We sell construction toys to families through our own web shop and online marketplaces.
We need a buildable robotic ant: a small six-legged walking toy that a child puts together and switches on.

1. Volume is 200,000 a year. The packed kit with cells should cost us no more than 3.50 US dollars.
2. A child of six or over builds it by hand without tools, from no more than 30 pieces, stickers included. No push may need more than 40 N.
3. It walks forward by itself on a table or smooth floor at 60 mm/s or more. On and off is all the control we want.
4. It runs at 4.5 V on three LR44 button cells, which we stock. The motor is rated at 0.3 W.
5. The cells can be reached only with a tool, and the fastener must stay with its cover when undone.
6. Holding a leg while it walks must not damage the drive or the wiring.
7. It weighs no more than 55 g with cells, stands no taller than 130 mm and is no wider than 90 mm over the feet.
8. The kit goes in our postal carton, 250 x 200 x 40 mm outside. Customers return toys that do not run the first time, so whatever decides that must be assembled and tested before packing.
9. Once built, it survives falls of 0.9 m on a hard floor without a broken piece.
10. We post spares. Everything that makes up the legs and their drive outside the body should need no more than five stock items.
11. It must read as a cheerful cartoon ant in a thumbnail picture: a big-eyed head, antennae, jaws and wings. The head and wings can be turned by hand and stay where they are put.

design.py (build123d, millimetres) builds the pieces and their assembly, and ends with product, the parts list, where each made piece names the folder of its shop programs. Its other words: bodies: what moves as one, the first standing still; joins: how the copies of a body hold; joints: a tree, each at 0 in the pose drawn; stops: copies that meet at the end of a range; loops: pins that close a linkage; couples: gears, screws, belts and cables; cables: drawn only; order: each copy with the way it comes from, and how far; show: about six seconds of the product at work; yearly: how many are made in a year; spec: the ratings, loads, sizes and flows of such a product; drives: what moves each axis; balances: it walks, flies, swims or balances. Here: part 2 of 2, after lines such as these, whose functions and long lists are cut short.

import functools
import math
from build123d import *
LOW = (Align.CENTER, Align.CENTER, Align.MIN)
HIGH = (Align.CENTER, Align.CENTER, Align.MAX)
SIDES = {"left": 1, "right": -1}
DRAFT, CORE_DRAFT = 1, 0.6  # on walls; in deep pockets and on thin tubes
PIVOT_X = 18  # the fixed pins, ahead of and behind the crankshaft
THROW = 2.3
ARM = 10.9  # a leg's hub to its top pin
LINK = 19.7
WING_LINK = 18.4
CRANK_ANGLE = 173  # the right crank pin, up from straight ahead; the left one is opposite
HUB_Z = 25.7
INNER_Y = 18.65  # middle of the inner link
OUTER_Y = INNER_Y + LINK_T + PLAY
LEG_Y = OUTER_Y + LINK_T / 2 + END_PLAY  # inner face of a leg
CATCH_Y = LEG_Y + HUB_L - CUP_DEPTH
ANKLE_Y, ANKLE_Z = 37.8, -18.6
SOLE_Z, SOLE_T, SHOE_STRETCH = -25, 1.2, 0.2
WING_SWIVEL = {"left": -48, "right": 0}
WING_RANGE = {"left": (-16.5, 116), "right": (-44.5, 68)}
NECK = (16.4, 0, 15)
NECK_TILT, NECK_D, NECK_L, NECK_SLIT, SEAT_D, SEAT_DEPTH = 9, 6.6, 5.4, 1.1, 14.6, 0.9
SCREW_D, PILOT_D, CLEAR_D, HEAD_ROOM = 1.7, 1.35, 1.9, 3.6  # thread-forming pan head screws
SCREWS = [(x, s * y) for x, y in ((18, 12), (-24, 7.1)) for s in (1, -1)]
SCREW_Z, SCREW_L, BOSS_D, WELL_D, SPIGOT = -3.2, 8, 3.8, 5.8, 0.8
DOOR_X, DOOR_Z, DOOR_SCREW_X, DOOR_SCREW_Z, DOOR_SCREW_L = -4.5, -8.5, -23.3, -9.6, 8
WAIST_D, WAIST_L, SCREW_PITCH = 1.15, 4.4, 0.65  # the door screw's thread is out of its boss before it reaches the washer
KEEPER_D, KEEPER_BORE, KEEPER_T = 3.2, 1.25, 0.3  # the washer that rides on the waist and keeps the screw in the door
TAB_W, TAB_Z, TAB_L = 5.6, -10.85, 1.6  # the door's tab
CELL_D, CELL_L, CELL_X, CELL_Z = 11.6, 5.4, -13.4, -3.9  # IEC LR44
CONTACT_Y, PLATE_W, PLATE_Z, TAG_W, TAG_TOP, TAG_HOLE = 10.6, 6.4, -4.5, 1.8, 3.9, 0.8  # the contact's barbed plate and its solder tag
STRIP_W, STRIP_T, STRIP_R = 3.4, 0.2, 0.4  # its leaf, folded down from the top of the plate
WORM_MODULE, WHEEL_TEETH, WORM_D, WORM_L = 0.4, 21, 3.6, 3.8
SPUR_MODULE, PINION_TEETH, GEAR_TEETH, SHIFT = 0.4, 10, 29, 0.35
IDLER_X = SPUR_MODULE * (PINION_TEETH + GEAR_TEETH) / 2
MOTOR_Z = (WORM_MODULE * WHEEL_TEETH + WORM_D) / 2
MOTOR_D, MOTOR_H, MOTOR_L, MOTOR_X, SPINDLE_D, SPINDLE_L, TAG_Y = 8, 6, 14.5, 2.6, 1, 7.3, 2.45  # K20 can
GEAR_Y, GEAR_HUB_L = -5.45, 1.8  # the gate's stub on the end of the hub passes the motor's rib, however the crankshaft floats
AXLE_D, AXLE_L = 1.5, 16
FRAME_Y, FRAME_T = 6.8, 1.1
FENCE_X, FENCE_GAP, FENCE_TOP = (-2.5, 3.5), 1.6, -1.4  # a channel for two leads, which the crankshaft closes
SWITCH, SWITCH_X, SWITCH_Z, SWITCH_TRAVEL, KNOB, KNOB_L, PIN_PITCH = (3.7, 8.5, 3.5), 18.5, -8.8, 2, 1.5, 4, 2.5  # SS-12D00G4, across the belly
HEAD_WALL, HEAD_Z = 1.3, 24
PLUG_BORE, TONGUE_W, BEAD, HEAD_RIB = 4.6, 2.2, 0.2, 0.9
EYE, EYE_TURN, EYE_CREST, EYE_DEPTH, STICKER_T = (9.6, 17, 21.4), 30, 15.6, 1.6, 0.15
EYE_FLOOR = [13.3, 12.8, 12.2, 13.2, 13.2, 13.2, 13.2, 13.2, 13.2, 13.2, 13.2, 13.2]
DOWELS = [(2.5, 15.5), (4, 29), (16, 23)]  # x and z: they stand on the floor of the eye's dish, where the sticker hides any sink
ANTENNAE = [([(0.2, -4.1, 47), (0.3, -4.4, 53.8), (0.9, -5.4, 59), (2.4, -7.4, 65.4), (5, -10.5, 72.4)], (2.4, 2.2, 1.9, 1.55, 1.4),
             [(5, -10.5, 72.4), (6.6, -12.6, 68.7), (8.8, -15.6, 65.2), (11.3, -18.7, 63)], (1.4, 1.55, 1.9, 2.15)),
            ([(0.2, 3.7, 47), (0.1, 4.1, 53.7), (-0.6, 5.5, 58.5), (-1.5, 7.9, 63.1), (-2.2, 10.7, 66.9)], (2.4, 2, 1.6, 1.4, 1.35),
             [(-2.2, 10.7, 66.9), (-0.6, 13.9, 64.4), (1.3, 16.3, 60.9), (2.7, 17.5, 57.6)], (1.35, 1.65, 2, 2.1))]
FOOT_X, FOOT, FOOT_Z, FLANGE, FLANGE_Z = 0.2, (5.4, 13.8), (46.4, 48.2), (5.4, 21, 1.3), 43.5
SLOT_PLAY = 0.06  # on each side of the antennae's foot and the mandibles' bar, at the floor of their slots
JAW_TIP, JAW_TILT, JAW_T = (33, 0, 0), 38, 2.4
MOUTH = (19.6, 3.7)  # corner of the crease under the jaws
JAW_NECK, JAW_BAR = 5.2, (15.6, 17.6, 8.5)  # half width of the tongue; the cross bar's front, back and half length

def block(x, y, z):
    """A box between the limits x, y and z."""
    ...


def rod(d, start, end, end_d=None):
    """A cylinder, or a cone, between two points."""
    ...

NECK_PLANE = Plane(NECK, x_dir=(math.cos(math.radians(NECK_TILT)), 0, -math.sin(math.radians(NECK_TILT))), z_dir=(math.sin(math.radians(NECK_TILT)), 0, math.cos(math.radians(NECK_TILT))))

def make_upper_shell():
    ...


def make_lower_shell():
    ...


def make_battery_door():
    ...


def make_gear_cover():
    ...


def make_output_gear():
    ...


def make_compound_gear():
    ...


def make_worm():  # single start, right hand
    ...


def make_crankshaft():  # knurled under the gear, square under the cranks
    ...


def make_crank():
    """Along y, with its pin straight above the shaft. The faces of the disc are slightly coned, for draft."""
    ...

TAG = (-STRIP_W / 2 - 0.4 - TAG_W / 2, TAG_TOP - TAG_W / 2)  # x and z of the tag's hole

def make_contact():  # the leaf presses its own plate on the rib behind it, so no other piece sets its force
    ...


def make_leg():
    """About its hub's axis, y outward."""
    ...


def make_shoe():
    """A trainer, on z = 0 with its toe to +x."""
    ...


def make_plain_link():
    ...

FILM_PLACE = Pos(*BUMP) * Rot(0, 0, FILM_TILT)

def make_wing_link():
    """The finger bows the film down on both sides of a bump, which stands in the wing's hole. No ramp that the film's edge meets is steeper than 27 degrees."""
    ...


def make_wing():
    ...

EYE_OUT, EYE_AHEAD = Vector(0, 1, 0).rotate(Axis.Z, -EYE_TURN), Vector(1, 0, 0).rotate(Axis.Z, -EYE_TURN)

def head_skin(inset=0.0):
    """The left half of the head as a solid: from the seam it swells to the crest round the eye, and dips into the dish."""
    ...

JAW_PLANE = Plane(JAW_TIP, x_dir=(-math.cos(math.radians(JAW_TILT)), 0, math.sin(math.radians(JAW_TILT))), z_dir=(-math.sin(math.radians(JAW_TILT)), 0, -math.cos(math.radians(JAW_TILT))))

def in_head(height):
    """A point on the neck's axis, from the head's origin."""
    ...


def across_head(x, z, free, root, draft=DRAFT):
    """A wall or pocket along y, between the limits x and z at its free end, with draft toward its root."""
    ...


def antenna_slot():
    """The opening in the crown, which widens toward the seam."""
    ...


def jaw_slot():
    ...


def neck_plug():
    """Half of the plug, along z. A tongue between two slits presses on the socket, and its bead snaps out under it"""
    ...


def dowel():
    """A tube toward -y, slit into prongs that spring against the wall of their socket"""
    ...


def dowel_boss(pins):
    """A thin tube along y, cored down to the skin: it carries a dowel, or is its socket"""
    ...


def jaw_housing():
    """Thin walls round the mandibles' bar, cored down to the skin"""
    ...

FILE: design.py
def head_half(pins):
    """The left half, with dowels or with their sockets."""
    flange = (FOOT_X - FLANGE[0] / 2, FOOT_X + FLANGE[0] / 2)
    with BuildPart() as room:
        add(head_skin(HEAD_WALL))
        add([Pos(x, 0, z) * dowel_boss(pins) for x, z in DOWELS], mode=Mode.SUBTRACT)
        for x in (flange[0] + 0.2, flange[1] - 0.2 - HEAD_RIB):  # two notched ribs take the antennae's flange
            add(across_head((x, x + HEAD_RIB), (FLANGE_Z - 2, 52), 0, 25, CORE_DRAFT), mode=Mode.SUBTRACT)
        add(jaw_housing(), mode=Mode.SUBTRACT)
        add(across_head((MOUTH[0] - 1.1, 30), (-3, MOUTH[1] + 1.1), 0, 15), mode=Mode.SUBTRACT)  # wall behind the mouth
    with BuildPart() as half:
        add(head_skin())
        add(Rot(0, NECK_TILT, 0) * neck_plug())
        add(room, mode=Mode.SUBTRACT)
        add(across_head((MOUTH[0], 30), (-3, MOUTH[1]), 0, 15), mode=Mode.SUBTRACT)
        add(rod(PLUG_BORE, in_head(-8), in_head(3)), mode=Mode.SUBTRACT)
        add([antenna_slot(), jaw_slot()], mode=Mode.SUBTRACT)
        add(across_head((flange[0] - SLOT_PLAY, flange[1] + SLOT_PLAY), (FLANGE_Z - SLOT_PLAY, FLANGE_Z + FLANGE[2] + SLOT_PLAY), FLANGE[1] / 2 + SLOT_PLAY, -1, CORE_DRAFT), mode=Mode.SUBTRACT)
        add(JAW_PLANE * across_head(JAW_BAR[:2], (-JAW_T / 2, JAW_T / 2), JAW_BAR[2] + SLOT_PLAY, -1, CORE_DRAFT), mode=Mode.SUBTRACT)
        if pins:
            add([Pos(x, 0, z) * dowel() for x, z in DOWELS])
    return half.part


@functools.cache
def make_left_head_half():
    return head_half(pins=True)


@functools.cache
def make_right_head_half():
    with BuildPart() as half:
        add(mirror(head_half(pins=False), about=Plane.XZ, mode=Mode.PRIVATE))
    return half.part


def sticker_outline():
    spots = [Vector(0, 0.25 - r).rotate(Axis.Z, 30 * k) for k, r in enumerate(EYE_FLOOR)]
    return Face(Wire([Edge.make_spline(spots, periodic=True)]))


@functools.cache
def make_eye_sticker():
    with BuildPart() as sticker:
        extrude(sticker_outline(), amount=STICKER_T / 2, both=True)
    return sticker.part


def feeler(points, radii):
    """A tapering rod along a curve."""
    spine = Edge.make_spline([Vector(p) for p in points])
    planes = [Plane(p, x_dir=(way := spine % spine.param_at_point(p)).cross(Vector(1, 0, 0)), z_dir=way) for p in points]
    return Solid.make_loft([Wire([Edge.make_circle(r, at)]) for r, at in zip(radii, planes)])


@functools.cache
def make_antennae():
    with BuildPart() as pair:
        with BuildSketch(Plane.XY.offset(FOOT_Z[0])):
            with Locations((FOOT_X, 0)):
                SlotOverall(FOOT[1], FOOT[0], rotation=90)
        extrude(amount=FOOT_Z[1] - FOOT_Z[0])
        fillet(pair.edges().group_by(Axis.Z)[-1], 0.25)
        add(block((FOOT_X - 1, FOOT_X + 1), (-5.5, 5.5), (FLANGE_Z, FOOT_Z[0])))  # web and flange
        with Locations((FOOT_X, 0, FLANGE_Z)):
            Box(*FLANGE, align=LOW)
        for stalk, stalk_radii, club, club_radii in ANTENNAE:
            add(feeler(stalk, stalk_radii))
            with Locations(club[0]):
                Sphere(club_radii[0] + 0.08)
            add(feeler(club, club_radii))
            with Locations(club[-1]):
                Sphere(club_radii[-1] + 0.04)
    return pair.part


@functools.cache
def make_mandibles():
    """Flat, with the tips at x = 0 and the cross bar toward +x."""
    with BuildPart() as jaws:
        with BuildSketch() as outline:
            with BuildLine():
                Spline((9.2, 0), (8.6, 2.1), (6.8, 3), (5, 2.3), (4, 0.8), tangents=((0, 1), (-0.4, -1)))
                Spline((4, 0.8), (2.4, 1.2), (-2.4, -0.2))
                Spline((-2.4, -0.2), (1.5, 3.9), (5, 6.3), (8.5, 7.9), (12.4, 8.3))
                Polyline((12.4, 8.3), (11.3, JAW_NECK), (JAW_BAR[0], JAW_NECK), (JAW_BAR[0], JAW_BAR[2]), (JAW_BAR[1], JAW_BAR[2]), (JAW_BAR[1], 0), (9.2, 0))
            make_face()
            fillet(outline.vertices().filter_by(lambda v: v.X < 4.5 or abs(v.Y - 8.3) < 0.01), 0.7)
            mirror(about=Plane.XZ)
        extrude(amount=JAW_T / 2, both=True)
        fillet(jaws.edges().filter_by(lambda e: abs(e.center().Z) > 1 and e.geom_type != GeomType.LINE), 0.6)
    return jaws.part


# ---------------------------------------------------------------- bought parts

def make_motor():  # along z, its front face on z = 0
    with BuildPart() as motor:
        with BuildSketch():
            Circle(MOTOR_D / 2)
            Rectangle(MOTOR_H, MOTOR_D, mode=Mode.INTERSECT)
        extrude(amount=-MOTOR_L)
        Cylinder(1.7, 0.8, align=LOW)
        add([block((-0.6, 0.6), (s * TAG_Y, s * (TAG_Y + 0.25)), (-MOTOR_L, -MOTOR_L - 1.8)) for s in (1, -1)])
        add(rod(SPINDLE_D + 0.04, (0, 0, 1 - MOTOR_L), (0, 0, 1)), mode=Mode.SUBTRACT)
    return motor.part


def make_motor_shaft():
    with BuildPart() as shaft:
        add(rod(SPINDLE_D, (0, 0, 1.05 - MOTOR_L), (0, 0, SPINDLE_L)))
        chamfer(shaft.edges().sort_by(Axis.Z)[-1], 0.15)
    return shaft.part


def make_capacitor():
    with BuildPart() as capacitor:
        with Locations((-2.9, 0, 0)):
            Box(3, 5.2, 2.2)
        fillet(capacitor.edges(), 0.7)
        add([rod(0.4, (-2.5, s * (TAG_Y - 0.2), 0), (1.3, s * (TAG_Y - 0.2), 0)) for s in (1, -1)])
    return capacitor.part


def make_switch():  # slides along y
    with BuildPart() as switch:
        Box(*SWITCH, align=LOW)
        Box(KNOB + 0.1, KNOB + SWITCH_TRAVEL, 0.5, align=LOW, mode=Mode.SUBTRACT)
        with Locations((0, 0, 0.5)):
            Box(3.1, 4.2 + SWITCH_TRAVEL, 1.7, align=LOW, mode=Mode.SUBTRACT)
        with Locations([(0, y, SWITCH[2]) for y in (-PIN_PITCH, 0, PIN_PITCH)]):
            Box(0.7, 0.4, 2.8, align=LOW)
    return switch.part


def make_switch_slider():
    with BuildPart() as slider:
        with Locations((0, 0, 0.55)):
            Box(3, 4, 1.6, align=LOW)
            Box(KNOB, KNOB, KNOB_L + 0.55, align=HIGH)
    return slider.part


def make_cell():
    with BuildPart() as cell:
        Cylinder(CELL_D / 2, CELL_L - 0.3, align=LOW)
        fillet(cell.edges().filter_by(GeomType.CIRCLE), 0.4)
        Cylinder(4.4, CELL_L, align=LOW)
    return cell.part


def make_axle():
    with BuildPart() as axle:
        Cylinder(AXLE_D / 2, AXLE_L, align=LOW)
        chamfer(axle.edges().filter_by(GeomType.CIRCLE), 0.15)
    return axle.part


def make_retaining_washer():
    with BuildPart() as washer:
        Cylinder(KEEPER_D / 2, KEEPER_T, align=HIGH)
        Hole(KEEPER_BORE / 2)
    return washer.part


def make_screw(length, captive=False):
    """A captive screw has a blunt tip, and a plain waist between its thread and its head."""
    r, waist = SCREW_D / 2, WAIST_D / 2
    shank = [(waist, -length), (r, 0.4 - length), (r, -WAIST_L), (waist, -WAIST_L), (waist, 0)] if captive else [(0.15, -length), (r, 1.36 - length), (r, 0)]
    with BuildPart() as screw:
        with BuildSketch(Plane.XZ):
            Polygon((0, -length), *shank, (1.6, 0), (1.6, 0.82), (1.1, 1.41), (0, 1.41), align=None)
        revolve()
        with BuildSketch(Plane.XY.offset(1.41)):
            Rectangle(1.8, 0.4)
            Rectangle(0.4, 1.8)
        extrude(amount=-0.7, mode=Mode.SUBTRACT)
    return screw.part


# ---------------------------------------------------------------- the pose

def knee(hub, far, reach):
    """A leg's top pin: ARM above its hub, and reach from the far eye of its link."""
    way = far - hub
    along = (ARM ** 2 - reach ** 2 + way.length ** 2) / (2 * way.length)
    return hub + way.normalized() * along + Vector(-way.Z, 0, way.X).normalized() * math.copysign(math.sqrt(ARM ** 2 - along ** 2), way.X)


def linkage(side):
    """Hub and top pin of each leg on one side, in the middle plane."""
    turn = math.radians(CRANK_ANGLE + (180 if side == "left" else 0))
    pin, front, rear = Vector(THROW * math.cos(turn), 0, HUB_Z + THROW * math.sin(turn)), Vector(PIVOT_X, 0, HUB_Z), Vector(-PIVOT_X, 0, HUB_Z)
    return {"front": (front, knee(front, pin, LINK)), "middle": (pin, knee(pin, front, LINK)), "rear": (rear, knee(rear, pin, WING_LINK))}


LEGS = {(side, place): pins for side in SIDES for place, pins in linkage(side).items()}
# Each link: the leg whose hub it starts from, the leg whose top pin it ends on, and its layer
LINKS = {"inner link": ("middle", "front", INNER_Y), "outer link": ("front", "middle", OUTER_Y), "wing link": ("middle", "rear", OUTER_Y)}


def leg_place(side, place):
    hub, top = LEGS[side, place]
    return Pos(hub) * Rot(0, math.degrees(math.atan2(top.X - hub.X, top.Z - hub.Z)), 0)


def link_place(side, link):
    start, end, layer = LINKS[link]
    return Location(Plane(LEGS[side, start][0] + Vector(0, SIDES[side] * layer, 0), x_dir=LEGS[side, end][1] - LEGS[side, start][0], z_dir=(0, 1, 0)))


def wing_place(side):
    return link_place(side, "wing link") * FILM_PLACE * Rot(90 * SIDES[side], 0, 0) * Rot(0, 0, WING_SWIVEL[side])


def sticker_place(side):
    flip = lambda v: Vector(v.X, SIDES[side] * v.Y, v.Z)
    middle = Vector(EYE) - EYE_OUT * (EYE_DEPTH - STICKER_T / 2)
    return Location(Plane(flip(middle), x_dir=flip(EYE_AHEAD), z_dir=flip(EYE_AHEAD).cross(Vector(0, 0, 1))))


BODY = Pos(0, 0, HUB_Z)
HEAD = BODY * Pos(NECK)
ACROSS = Rot(90, 0, 0)  # turns a part's z to the right
FORWARD = Rot(0, -90, 0) * Rot(180, 0, 0)  # turns a part's z forward and its x up
CRANKED = BODY * Rot(0, 90 - CRANK_ANGLE, 0)

if __name__ == "__main__":
    cell, screw = make_cell(), make_screw(SCREW_L)
    assembly = Compound(children=[
        BODY * make_lower_shell(),  # Lower shell-1
        BODY * make_upper_shell(),  # Upper shell-1
        BODY * make_gear_cover(),  # Gear cover-1
        BODY * make_battery_door(),  # Battery door-1
        *[BODY * Pos(x, y, SCREW_Z) * Rot(180, 0, 0) * screw for x, y in SCREWS],  # Shell screw
        BODY * Pos(DOOR_SCREW_X, 0, DOOR_SCREW_Z) * Rot(180, 0, 0) * make_screw(DOOR_SCREW_L, captive=True),  # Door screw-1
        BODY * Pos(DOOR_SCREW_X, 0, DOOR_Z) * make_retaining_washer(),  # Retaining washer-1
        *[BODY * Pos(CELL_X, 0, 0) * Rot(0, 0, turn) * make_contact() for turn in (0, 180)],  # Contact
        *[BODY * Pos(CELL_X, (k - 1.5) * CELL_L, CELL_Z) * Rot(-90, 0, 0) * cell for k in range(3)],  # Cell
        BODY * Pos(SWITCH_X, 0, SWITCH_Z) * make_switch(),  # Switch-1
        BODY * Pos(SWITCH_X, SWITCH_TRAVEL / 2, SWITCH_Z) * make_switch_slider(),  # Switch slider-1
        BODY * Pos(MOTOR_X, 0, MOTOR_Z) * FORWARD * make_motor(),  # Motor-1
        BODY * Pos(MOTOR_X, 0, MOTOR_Z) * FORWARD * make_motor_shaft(),  # Motor shaft-1
        BODY * Pos(MOTOR_X - MOTOR_L - 1.8, 0, MOTOR_Z) * make_capacitor(),  # Capacitor-1
        BODY * Pos(IDLER_X, 0, MOTOR_Z) * FORWARD * make_worm(),  # Worm-1
        BODY * Pos(IDLER_X, AXLE_L / 2, 0) * ACROSS * make_axle(),  # Axle-1
        BODY * Pos(IDLER_X, 0, 0) * ACROSS * make_compound_gear(),  # Compound gear-1
        BODY * Pos(0, GEAR_Y, 0) * ACROSS * make_output_gear(),  # Output gear-1
        CRANKED * ACROSS * make_crankshaft(),  # Crankshaft-1
        *[CRANKED * Rot(*turn) * make_crank() for turn in ((0, 180, 0), (0, 0, 180))],  # Crank
        *[link_place(side, link) * make_plain_link() for side in SIDES for link in ("inner link", "outer link")],  # Plain link
        *[link_place(side, "wing link") * make_wing_link() for side in SIDES],  # Wing link
        *[leg_place(side, place) * Rot(0, 0, 90 - 90 * SIDES[side]) * make_leg() for side, place in LEGS],  # Leg
        *[leg_place(side, place) * Pos(0, SIDES[side] * ANKLE_Y, SOLE_Z) * make_shoe() for side, place in LEGS],  # Shoe
        *[wing_place(side) * make_wing() for side in SIDES],  # Wing
        HEAD * make_left_head_half(),  # Left head half-1
        HEAD * make_right_head_half(),  # Right head half-1
        HEAD * make_antennae(),  # Antennae-1
        HEAD * Location(JAW_PLANE) * make_mandibles(),  # Mandibles-1
        *[HEAD * sticker_place(side) * make_eye_sticker() for side in SIDES],  # Eye sticker
    ])


# ---------------------------------------------------------------- the product

def at(x, y, z):
    """A point of the drive body, as it stands."""
    return [x, y, z + HUB_Z]


def hinge(name, on, moves, point, y):
    return {"name": name, "type": "hinge", "on": on, "moves": moves, "at": [point.X, y, point.Z], "axis": [0, 1, 0]}


def lead(colour, *points):
    """A 30 AWG lead through points of the drive body, each with its direction."""
    return {"d": 0.7, "finish": f"{colour} plastic", "through": [["body", at(*point), list(way)] for point, way in points]}


def lead_way(z):
    """Round the peg's post and past the screw's well, at that height."""
    return [((7.5, -10.6, z), (1, -0.6, 0)), ((11.8, -11.7, z), AHEAD), ((15.6, -9.1, z), (1, 0.8, 0))]


def made(folder, material, finish, **more):
    return {"folder": folder, "material": material, "finish": finish, **more}


TINTED, SKY_BLUE, MID_BLUE = "#1457c8 tinted plastic", "#45c6f0 plastic", "#2a6fd6 plastic"
MOTOR = "K20 brushed micro motor 4.5 V 0.3 W, 20000 rpm unloaded, 8 x 6 x 14.5, knurled shaft"
SLIDE_SWITCH = "SS-12D00G4 slide switch 0.3 A, knob 4 long"
RATIO = WHEEL_TEETH * GEAR_TEETH / PINION_TEETH
UP, DOWN, AHEAD, BEHIND = [0, 0, 1], [0, 0, -1], [1, 0, 0], [-1, 0, 0]

bodies = {"body": ["Lower shell-1"], "crank": ["Crankshaft-1", "Output gear-1", "Crank-1", "Crank-2"], "idler": ["Compound gear-1"], "rotor": ["Motor shaft-1", "Worm-1"],
          "slider": ["Switch slider-1"], "head": ["Left head half-1", "Right head half-1", "Antennae-1", "Mandibles-1", "Eye sticker-1", "Eye sticker-2"]}
joints = [hinge("crank", "body", "crank", Vector(0, 0, HUB_Z), 0), hinge("idler", "body", "idler", Vector(IDLER_X, 0, HUB_Z), 0),
          {"name": "rotor", "type": "hinge", "on": "body", "moves": "rotor", "at": at(MOTOR_X, 0, MOTOR_Z), "axis": AHEAD},
          {"name": "switch", "type": "slide", "on": "body", "moves": "slider", "at": at(SWITCH_X, 0, SWITCH_Z), "axis": [0, -1, 0], "range": [0, SWITCH_TRAVEL], "holds_by": ["Switch slider-1", "Switch-1"]},
          {"name": "neck", "type": "hinge", "on": "body", "moves": "head", "at": at(*NECK), "axis": list(NECK_PLANE.z_dir), "holds_by": ["Left head half-1", "Upper shell-1"]}]
joins = [["Worm-1", "Motor shaft-1", "press"], ["Output gear-1", "Crankshaft-1", "press"], ["Crank-1", "Crankshaft-1", "press"], ["Crank-2", "Crankshaft-1", "press"],
         ["Capacitor-1", "Motor-1", "solder"], ["Right head half-1", "Left head half-1", "press"], ["Left head half-1", "Upper shell-1", "snap"], ["Right head half-1", "Upper shell-1", "snap"],
         ["Contact-1", "Lower shell-1", "press"], ["Contact-2", "Lower shell-1", "press"], ["Retaining washer-1", "Door screw-1", "snap"],
         ["Eye sticker-1", "Left head half-1", "glue"], ["Eye sticker-2", "Right head half-1", "glue"]]
stops = [{"joint": "switch", "at": end, "between": ["Switch slider-1", "Switch-1"]} for end in (0, SWITCH_TRAVEL)]
loops, outside_steps = [], []
for k, (side, s) in enumerate(SIDES.items()):
    links = {"inner link": f"Plain link-{2 * k + 1}", "outer link": f"Plain link-{2 * k + 2}", "wing link": f"Wing link-{k + 1}"}
    legs = {place: 3 * k + n + 1 for n, place in enumerate(linkage(side))}
    carrier = {"front": "body", "middle": "crank", "rear": "body"}
    for place, n in legs.items():
        bodies[f"{side} {place} leg"] = [f"Leg-{n}", f"Shoe-{n}"]
        joints.append(hinge(f"{side} {place} hip", carrier[place], f"{side} {place} leg", LEGS[side, place][0], s * (LEG_Y + CATCH_Y) / 2))
        joins += [[f"Shoe-{n}", f"Leg-{n}", "press"], [f"Leg-{n}", f"Crank-{k + 1}" if place == "middle" else "Lower shell-1", "snap"]]
    for link, (start, end, layer) in LINKS.items():
        bodies[f"{side} {link}"] = [links[link]]
        joints.append(hinge(f"{side} {link} eye", f"{side} {end} leg", f"{side} {link}", LEGS[side, end][1], s * layer))
        pin = LEGS[side, start][0]
        loops.append({"between": [f"{side} {link}", carrier[start]], "at": [pin.X, s * layer, pin.Z], "axis": [0, 1, 0]})
        joins.append([f"Leg-{legs[end]}", links[link], "snap"])
    # The rear and middle legs are pinched on to their links first, and go on eye first. A finger behind the upper rim of the inner link's eye backs it for the front leg
    outside_steps.append({"put": [links["inner link"]], "from": [0, s, 0], "travel": 12})
    for place, link in (("rear", "wing link"), ("middle", "outer link")):
        outside_steps += [{"group": f"{side} {place} pair", "steps": [{"put": [f"Leg-{legs[place]}"]}, {"put": [links[link]], "from": [0, -s, 0], "travel": 8}]},
                          {"put": [f"@{side} {place} pair"], "from": [0, s, 0], "travel": 14}]
    outside_steps.append({"put": [f"Leg-{legs['front']}"], "from": [0, s, 0], "travel": 14})
    outside_steps += [{"put": [f"Shoe-{n}"], "from": list((LEGS[side, place][0] - LEGS[side, place][1]).normalized()), "travel": 8} for place, n in legs.items()]
    film = Plane(link_place(side, "wing link") * FILM_PLACE)
    wing = f"Wing-{k + 1}"
    bodies[f"{side} wing"] = [wing]
    joints.append({"name": f"{side} wing swivel", "type": "hinge", "on": f"{side} wing link", "moves": f"{side} wing", "at": list(film.origin), "axis": list(film.y_dir * -s),
                   "range": list(WING_RANGE[side]), "holds_by": [wing, links["wing link"]]})
    joins.append([wing, links["wing link"], "snap"])
    # Where the film meets these it can still be bent past them
    stops += [{"joint": f"{side} wing swivel", "at": end, "between": [wing, meets]} for end, meets in zip(WING_RANGE[side], ("Wing-1" if k else "Upper shell-1", f"Leg-{legs['middle']}"))]
    outside_steps.append({"put": [wing], "from": list(film.x_dir), "travel": 25})

TAG_X = MOTOR_X - MOTOR_L - 1.1
TAG_FACE, CHANNEL_Y = CONTACT_Y - STRIP_T - 0.35, -FRAME_Y - FRAME_T - FENCE_GAP / 2
TERMINAL_Z = SWITCH_Z + SWITCH[2] + 2.8

product = {
    "name": "Snap-together walking ant",
    "yearly": 200000,
    "balances": True,
    "pieces": {
        "Lower shell": made("lower_shell", "ABS", TINTED),
        "Upper shell": made("upper_shell", "ABS", TINTED),
        "Battery door": made("battery_door", "ABS", TINTED),
        "Gear cover": made("gear_cover", "ABS", TINTED),
        "Contact": made("contact", "phosphor bronze", "nickel", flexible=True),
        "Worm": made("worm", "acetal (POM)", "white plastic"),
        "Compound gear": made("compound_gear", "PA6", "white plastic"),
        "Output gear": made("output_gear", "acetal (POM)", "white plastic"),
        "Crankshaft": made("crankshaft", "cold-heading steel C10C", "nickel"),
        "Crank": made("crank", "acetal (POM)", MID_BLUE),
        "Plain link": made("plain_link", "acetal (POM)", MID_BLUE),
        "Wing link": made("wing_link", "acetal (POM)", MID_BLUE),
        "Leg": made("leg", "ABS", SKY_BLUE),
        "Shoe": made("shoe", "TPE", "#1f74d8 plastic"),
        "Wing": made("wing", "PET", "clear"),
        "Left head half": made("left_head_half", "ABS", SKY_BLUE),
        "Right head half": made("right_head_half", "ABS", SKY_BLUE),
        "Antennae": made("antennae", "PC", "#1290ee tinted plastic"),
        "Mandibles": made("mandibles", "PC", "#1a6fdc tinted plastic"),
        "Eye sticker": made("eye_sticker", "PET", "#1c1210 plastic"),
        "Motor": {"bought": MOTOR, "material": "steel", "finish": "nickel", "grams": 2.7},
        "Motor shaft": {"bought": MOTOR, "material": "steel", "finish": "steel", "grams": 0.13},
        "Capacitor": {"bought": "ceramic capacitor 100 nF 50 V, radial", "material": "ceramic", "finish": "#d9a441 plastic", "grams": 0.1},
        "Switch": {"bought": SLIDE_SWITCH, "material": "steel", "finish": "nickel", "grams": 0.25},
        "Switch slider": {"bought": SLIDE_SWITCH, "material": "PA6", "finish": "black plastic", "grams": 0.05},
        "Cell": {"bought": "LR44 alkaline button cell 1.5 V", "material": "steel", "finish": "nickel", "grams": 1.95},
        "Axle": {"bought": f"ISO2338 {AXLE_D}x{AXLE_L}"},
        "Shell screw": {"bought": f"TAPPING {SCREW_D}x{SCREW_L}"},
        "Door screw": {"bought": f"captive thread-forming pan head screw {SCREW_D} x {DOOR_SCREW_L}, cross recess, waist {WAIST_D} x {WAIST_L}", "material": "steel", "finish": "zinc steel", "grams": 0.17,
                       "threads": [{"male": True, "d": SCREW_D, "pitch": -SCREW_PITCH, "from": [0, 0, -WAIST_L], "to": [0, 0, -DOOR_SCREW_L]}]},
        "Retaining washer": {"bought": f"polyester retaining washer for a {SCREW_D} screw, {KEEPER_BORE} x {KEEPER_D} x {KEEPER_T}", "material": "PET", "finish": "black plastic", "grams": 0.002},
    },
    "bodies": bodies,
    "joins": joins,
    "joints": joints,
    "loops": loops,
    "stops": stops,
    "couples": [{"follows": "idler", "drive": "crank", "ratio": -GEAR_TEETH / PINION_TEETH, "between": ["Compound gear-1", "Output gear-1"]},
                {"follows": "rotor", "drive": "idler", "ratio": -WHEEL_TEETH, "between": ["Worm-1", "Compound gear-1"]}],
    # On these cells the motor gives 0.1 mN m at 14000 rpm and 0.36 stalled; the greased worm and the spur stage pass 40% of it
    "drives": [{"joint": "crank", "by": ["Motor-1", "Motor shaft-1"], "rated": round(0.0001 * RATIO * 0.4, 4), "peak": round(0.00036 * RATIO * 0.4, 4), "speed": round(14000 * 6 / RATIO)}],
    # One rail: three LR44 cells in series, 4.5 V, 70 mA walking and 0.2 A stalled. Their own 12 ohms limit a short, so there is no fuse, and no board, sensor or brake.
    # Plus contact (right), red lead, slide switch (the only stop), yellow lead, motor with 100 nF across its tags, black lead, minus contact (left).
    # The loop is soldered in a jig on the bench, and its parts drop into the shell from above. Red and yellow run below the seam, under the crankshaft, where no cover can pinch them.
    "cables": [
        lead("red", ((CELL_X - TAG[0], -TAG_FACE, TAG[1]), AHEAD), ((-6.6, -10.2, 0.6), (0.5, 0.1, -1)), ((FENCE_X[0], CHANNEL_Y - 0.35, -3.6), AHEAD), ((FENCE_X[1], CHANNEL_Y - 0.35, -3.6), AHEAD),
             *lead_way(-3.6), ((19.2, -5.4, -3.3), (0.2, 1, 0.1)), ((SWITCH_X + 0.7, -PIN_PITCH, TERMINAL_Z - 0.3), (0, 1, 0))),
        lead("yellow", ((TAG_X, -TAG_Y - 0.6, MOTOR_Z), BEHIND), ((-17.4, -4.6, 5.2), (0, -1, -0.6)), ((-13.5, -6, 3.7), AHEAD), ((-8.6, -7.2, 3.6), (1, -0.7, 0)), ((-5.3, -8.7, 0.6), (0.15, 0, -1)),
             ((FENCE_X[0], CHANNEL_Y + 0.35, -2.6), AHEAD), ((FENCE_X[1], CHANNEL_Y + 0.35, -2.6), AHEAD), *lead_way(-2.6), ((19.8, -4.6, -2.3), (0.2, 1, 0)), ((SWITCH_X + 0.7, 0, TERMINAL_Z - 0.3), (-0.3, 1, -0.4))),
        lead("black", ((TAG_X, TAG_Y + 0.6, MOTOR_Z), BEHIND), ((-16.8, 3.6, 5.9), (-1, 0.4, -0.1)), ((-19.4, 7.4, 4.3), (0, 1, -0.4)), ((CELL_X + TAG[0], TAG_FACE, TAG[1]), AHEAD)),
    ],
    "order": [
        {"put": ["Lower shell-1"]},
        {"put": ["Contact-1", "Contact-2"], "from": UP, "travel": 15},  # with their leads on, as are switch and motor
        {"put": ["Switch-1", "Switch slider-1"], "from": UP, "travel": 20},
        {"group": "gear train", "steps": [{"put": ["Crankshaft-1"]}, {"put": ["Output gear-1"], "from": [0, -1, 0], "travel": 18},
                                          {"put": ["Crank-1"], "from": [0, 1, 0], "travel": 8}, {"put": ["Crank-2"], "from": [0, -1, 0], "travel": 8},
                                          {"put": ["Compound gear-1"], "from": AHEAD, "travel": 8}, {"put": ["Axle-1"], "from": [0, 1, 0], "travel": 18}]},
        {"put": ["@gear train"], "from": UP, "travel": 15},  # shaft and axle go into their seats one after the other, and the gears roll into mesh
        {"group": "motor set", "steps": [{"put": ["Motor-1", "Motor shaft-1"]}, {"put": ["Worm-1"], "from": AHEAD, "travel": 8}, {"put": ["Capacitor-1"], "from": UP, "travel": 6}]},
        {"put": ["@motor set"], "from": UP, "travel": 15},
        {"put": ["Gear cover-1"], "from": UP, "travel": 22},  # after the teeth are greased
        {"put": ["Upper shell-1"], "from": UP, "travel": 20},
        {"put": [f"Shell screw-{n + 1}" for n in range(len(SCREWS))], "from": DOWN, "travel": 20},
        *[{"put": [f"Cell-{n}"], "from": DOWN, "travel": 18} for n in (1, 2, 3)],
        {"group": "door", "steps": [{"put": ["Battery door-1"]}, {"put": ["Retaining washer-1"], "from": UP, "travel": 4}]},
        {"put": ["@door"], "path": [[0, 0, -0.02], [-TAB_L - 0.2, 0, 0], [0, 0, -10]]},
        {"put": ["Door screw-1"], "from": DOWN, "travel": 10},  # its thread is forced through the washer, which from then on stays on the waist
        *outside_steps,
        {"group": "head", "steps": [{"put": ["Left head half-1"]}, {"put": ["Antennae-1"], "from": [0, -1, 0], "travel": 25}, {"put": ["Mandibles-1"], "from": [0, -1, 0], "travel": 15},
                                    {"put": ["Right head half-1"], "from": [0, -1, 0], "travel": 25}]},
        {"put": ["@head"], "from": list(NECK_PLANE.z_dir), "travel": 15},
        *[{"put": [f"Eye sticker-{k + 1}"], "from": [EYE_OUT.X, s * EYE_OUT.Y, 0], "travel": 8} for k, s in enumerate(SIDES.values())],
    ],
    "show": [{"move": {"left wing swivel": -WING_SWIVEL["left"], "neck": 25}, "seconds": 0.7}, {"move": {"neck": 0, "switch": SWITCH_TRAVEL}, "seconds": 0.5},
             {"move": {"crank": 2160}, "seconds": 4.5, "steady": True}, {"move": {"switch": 0}, "seconds": 0.3}],
    "spec": {"grams": 43, "volts": 4.5, "watts": 0.3},  # the mass is an estimate from the sizes
}
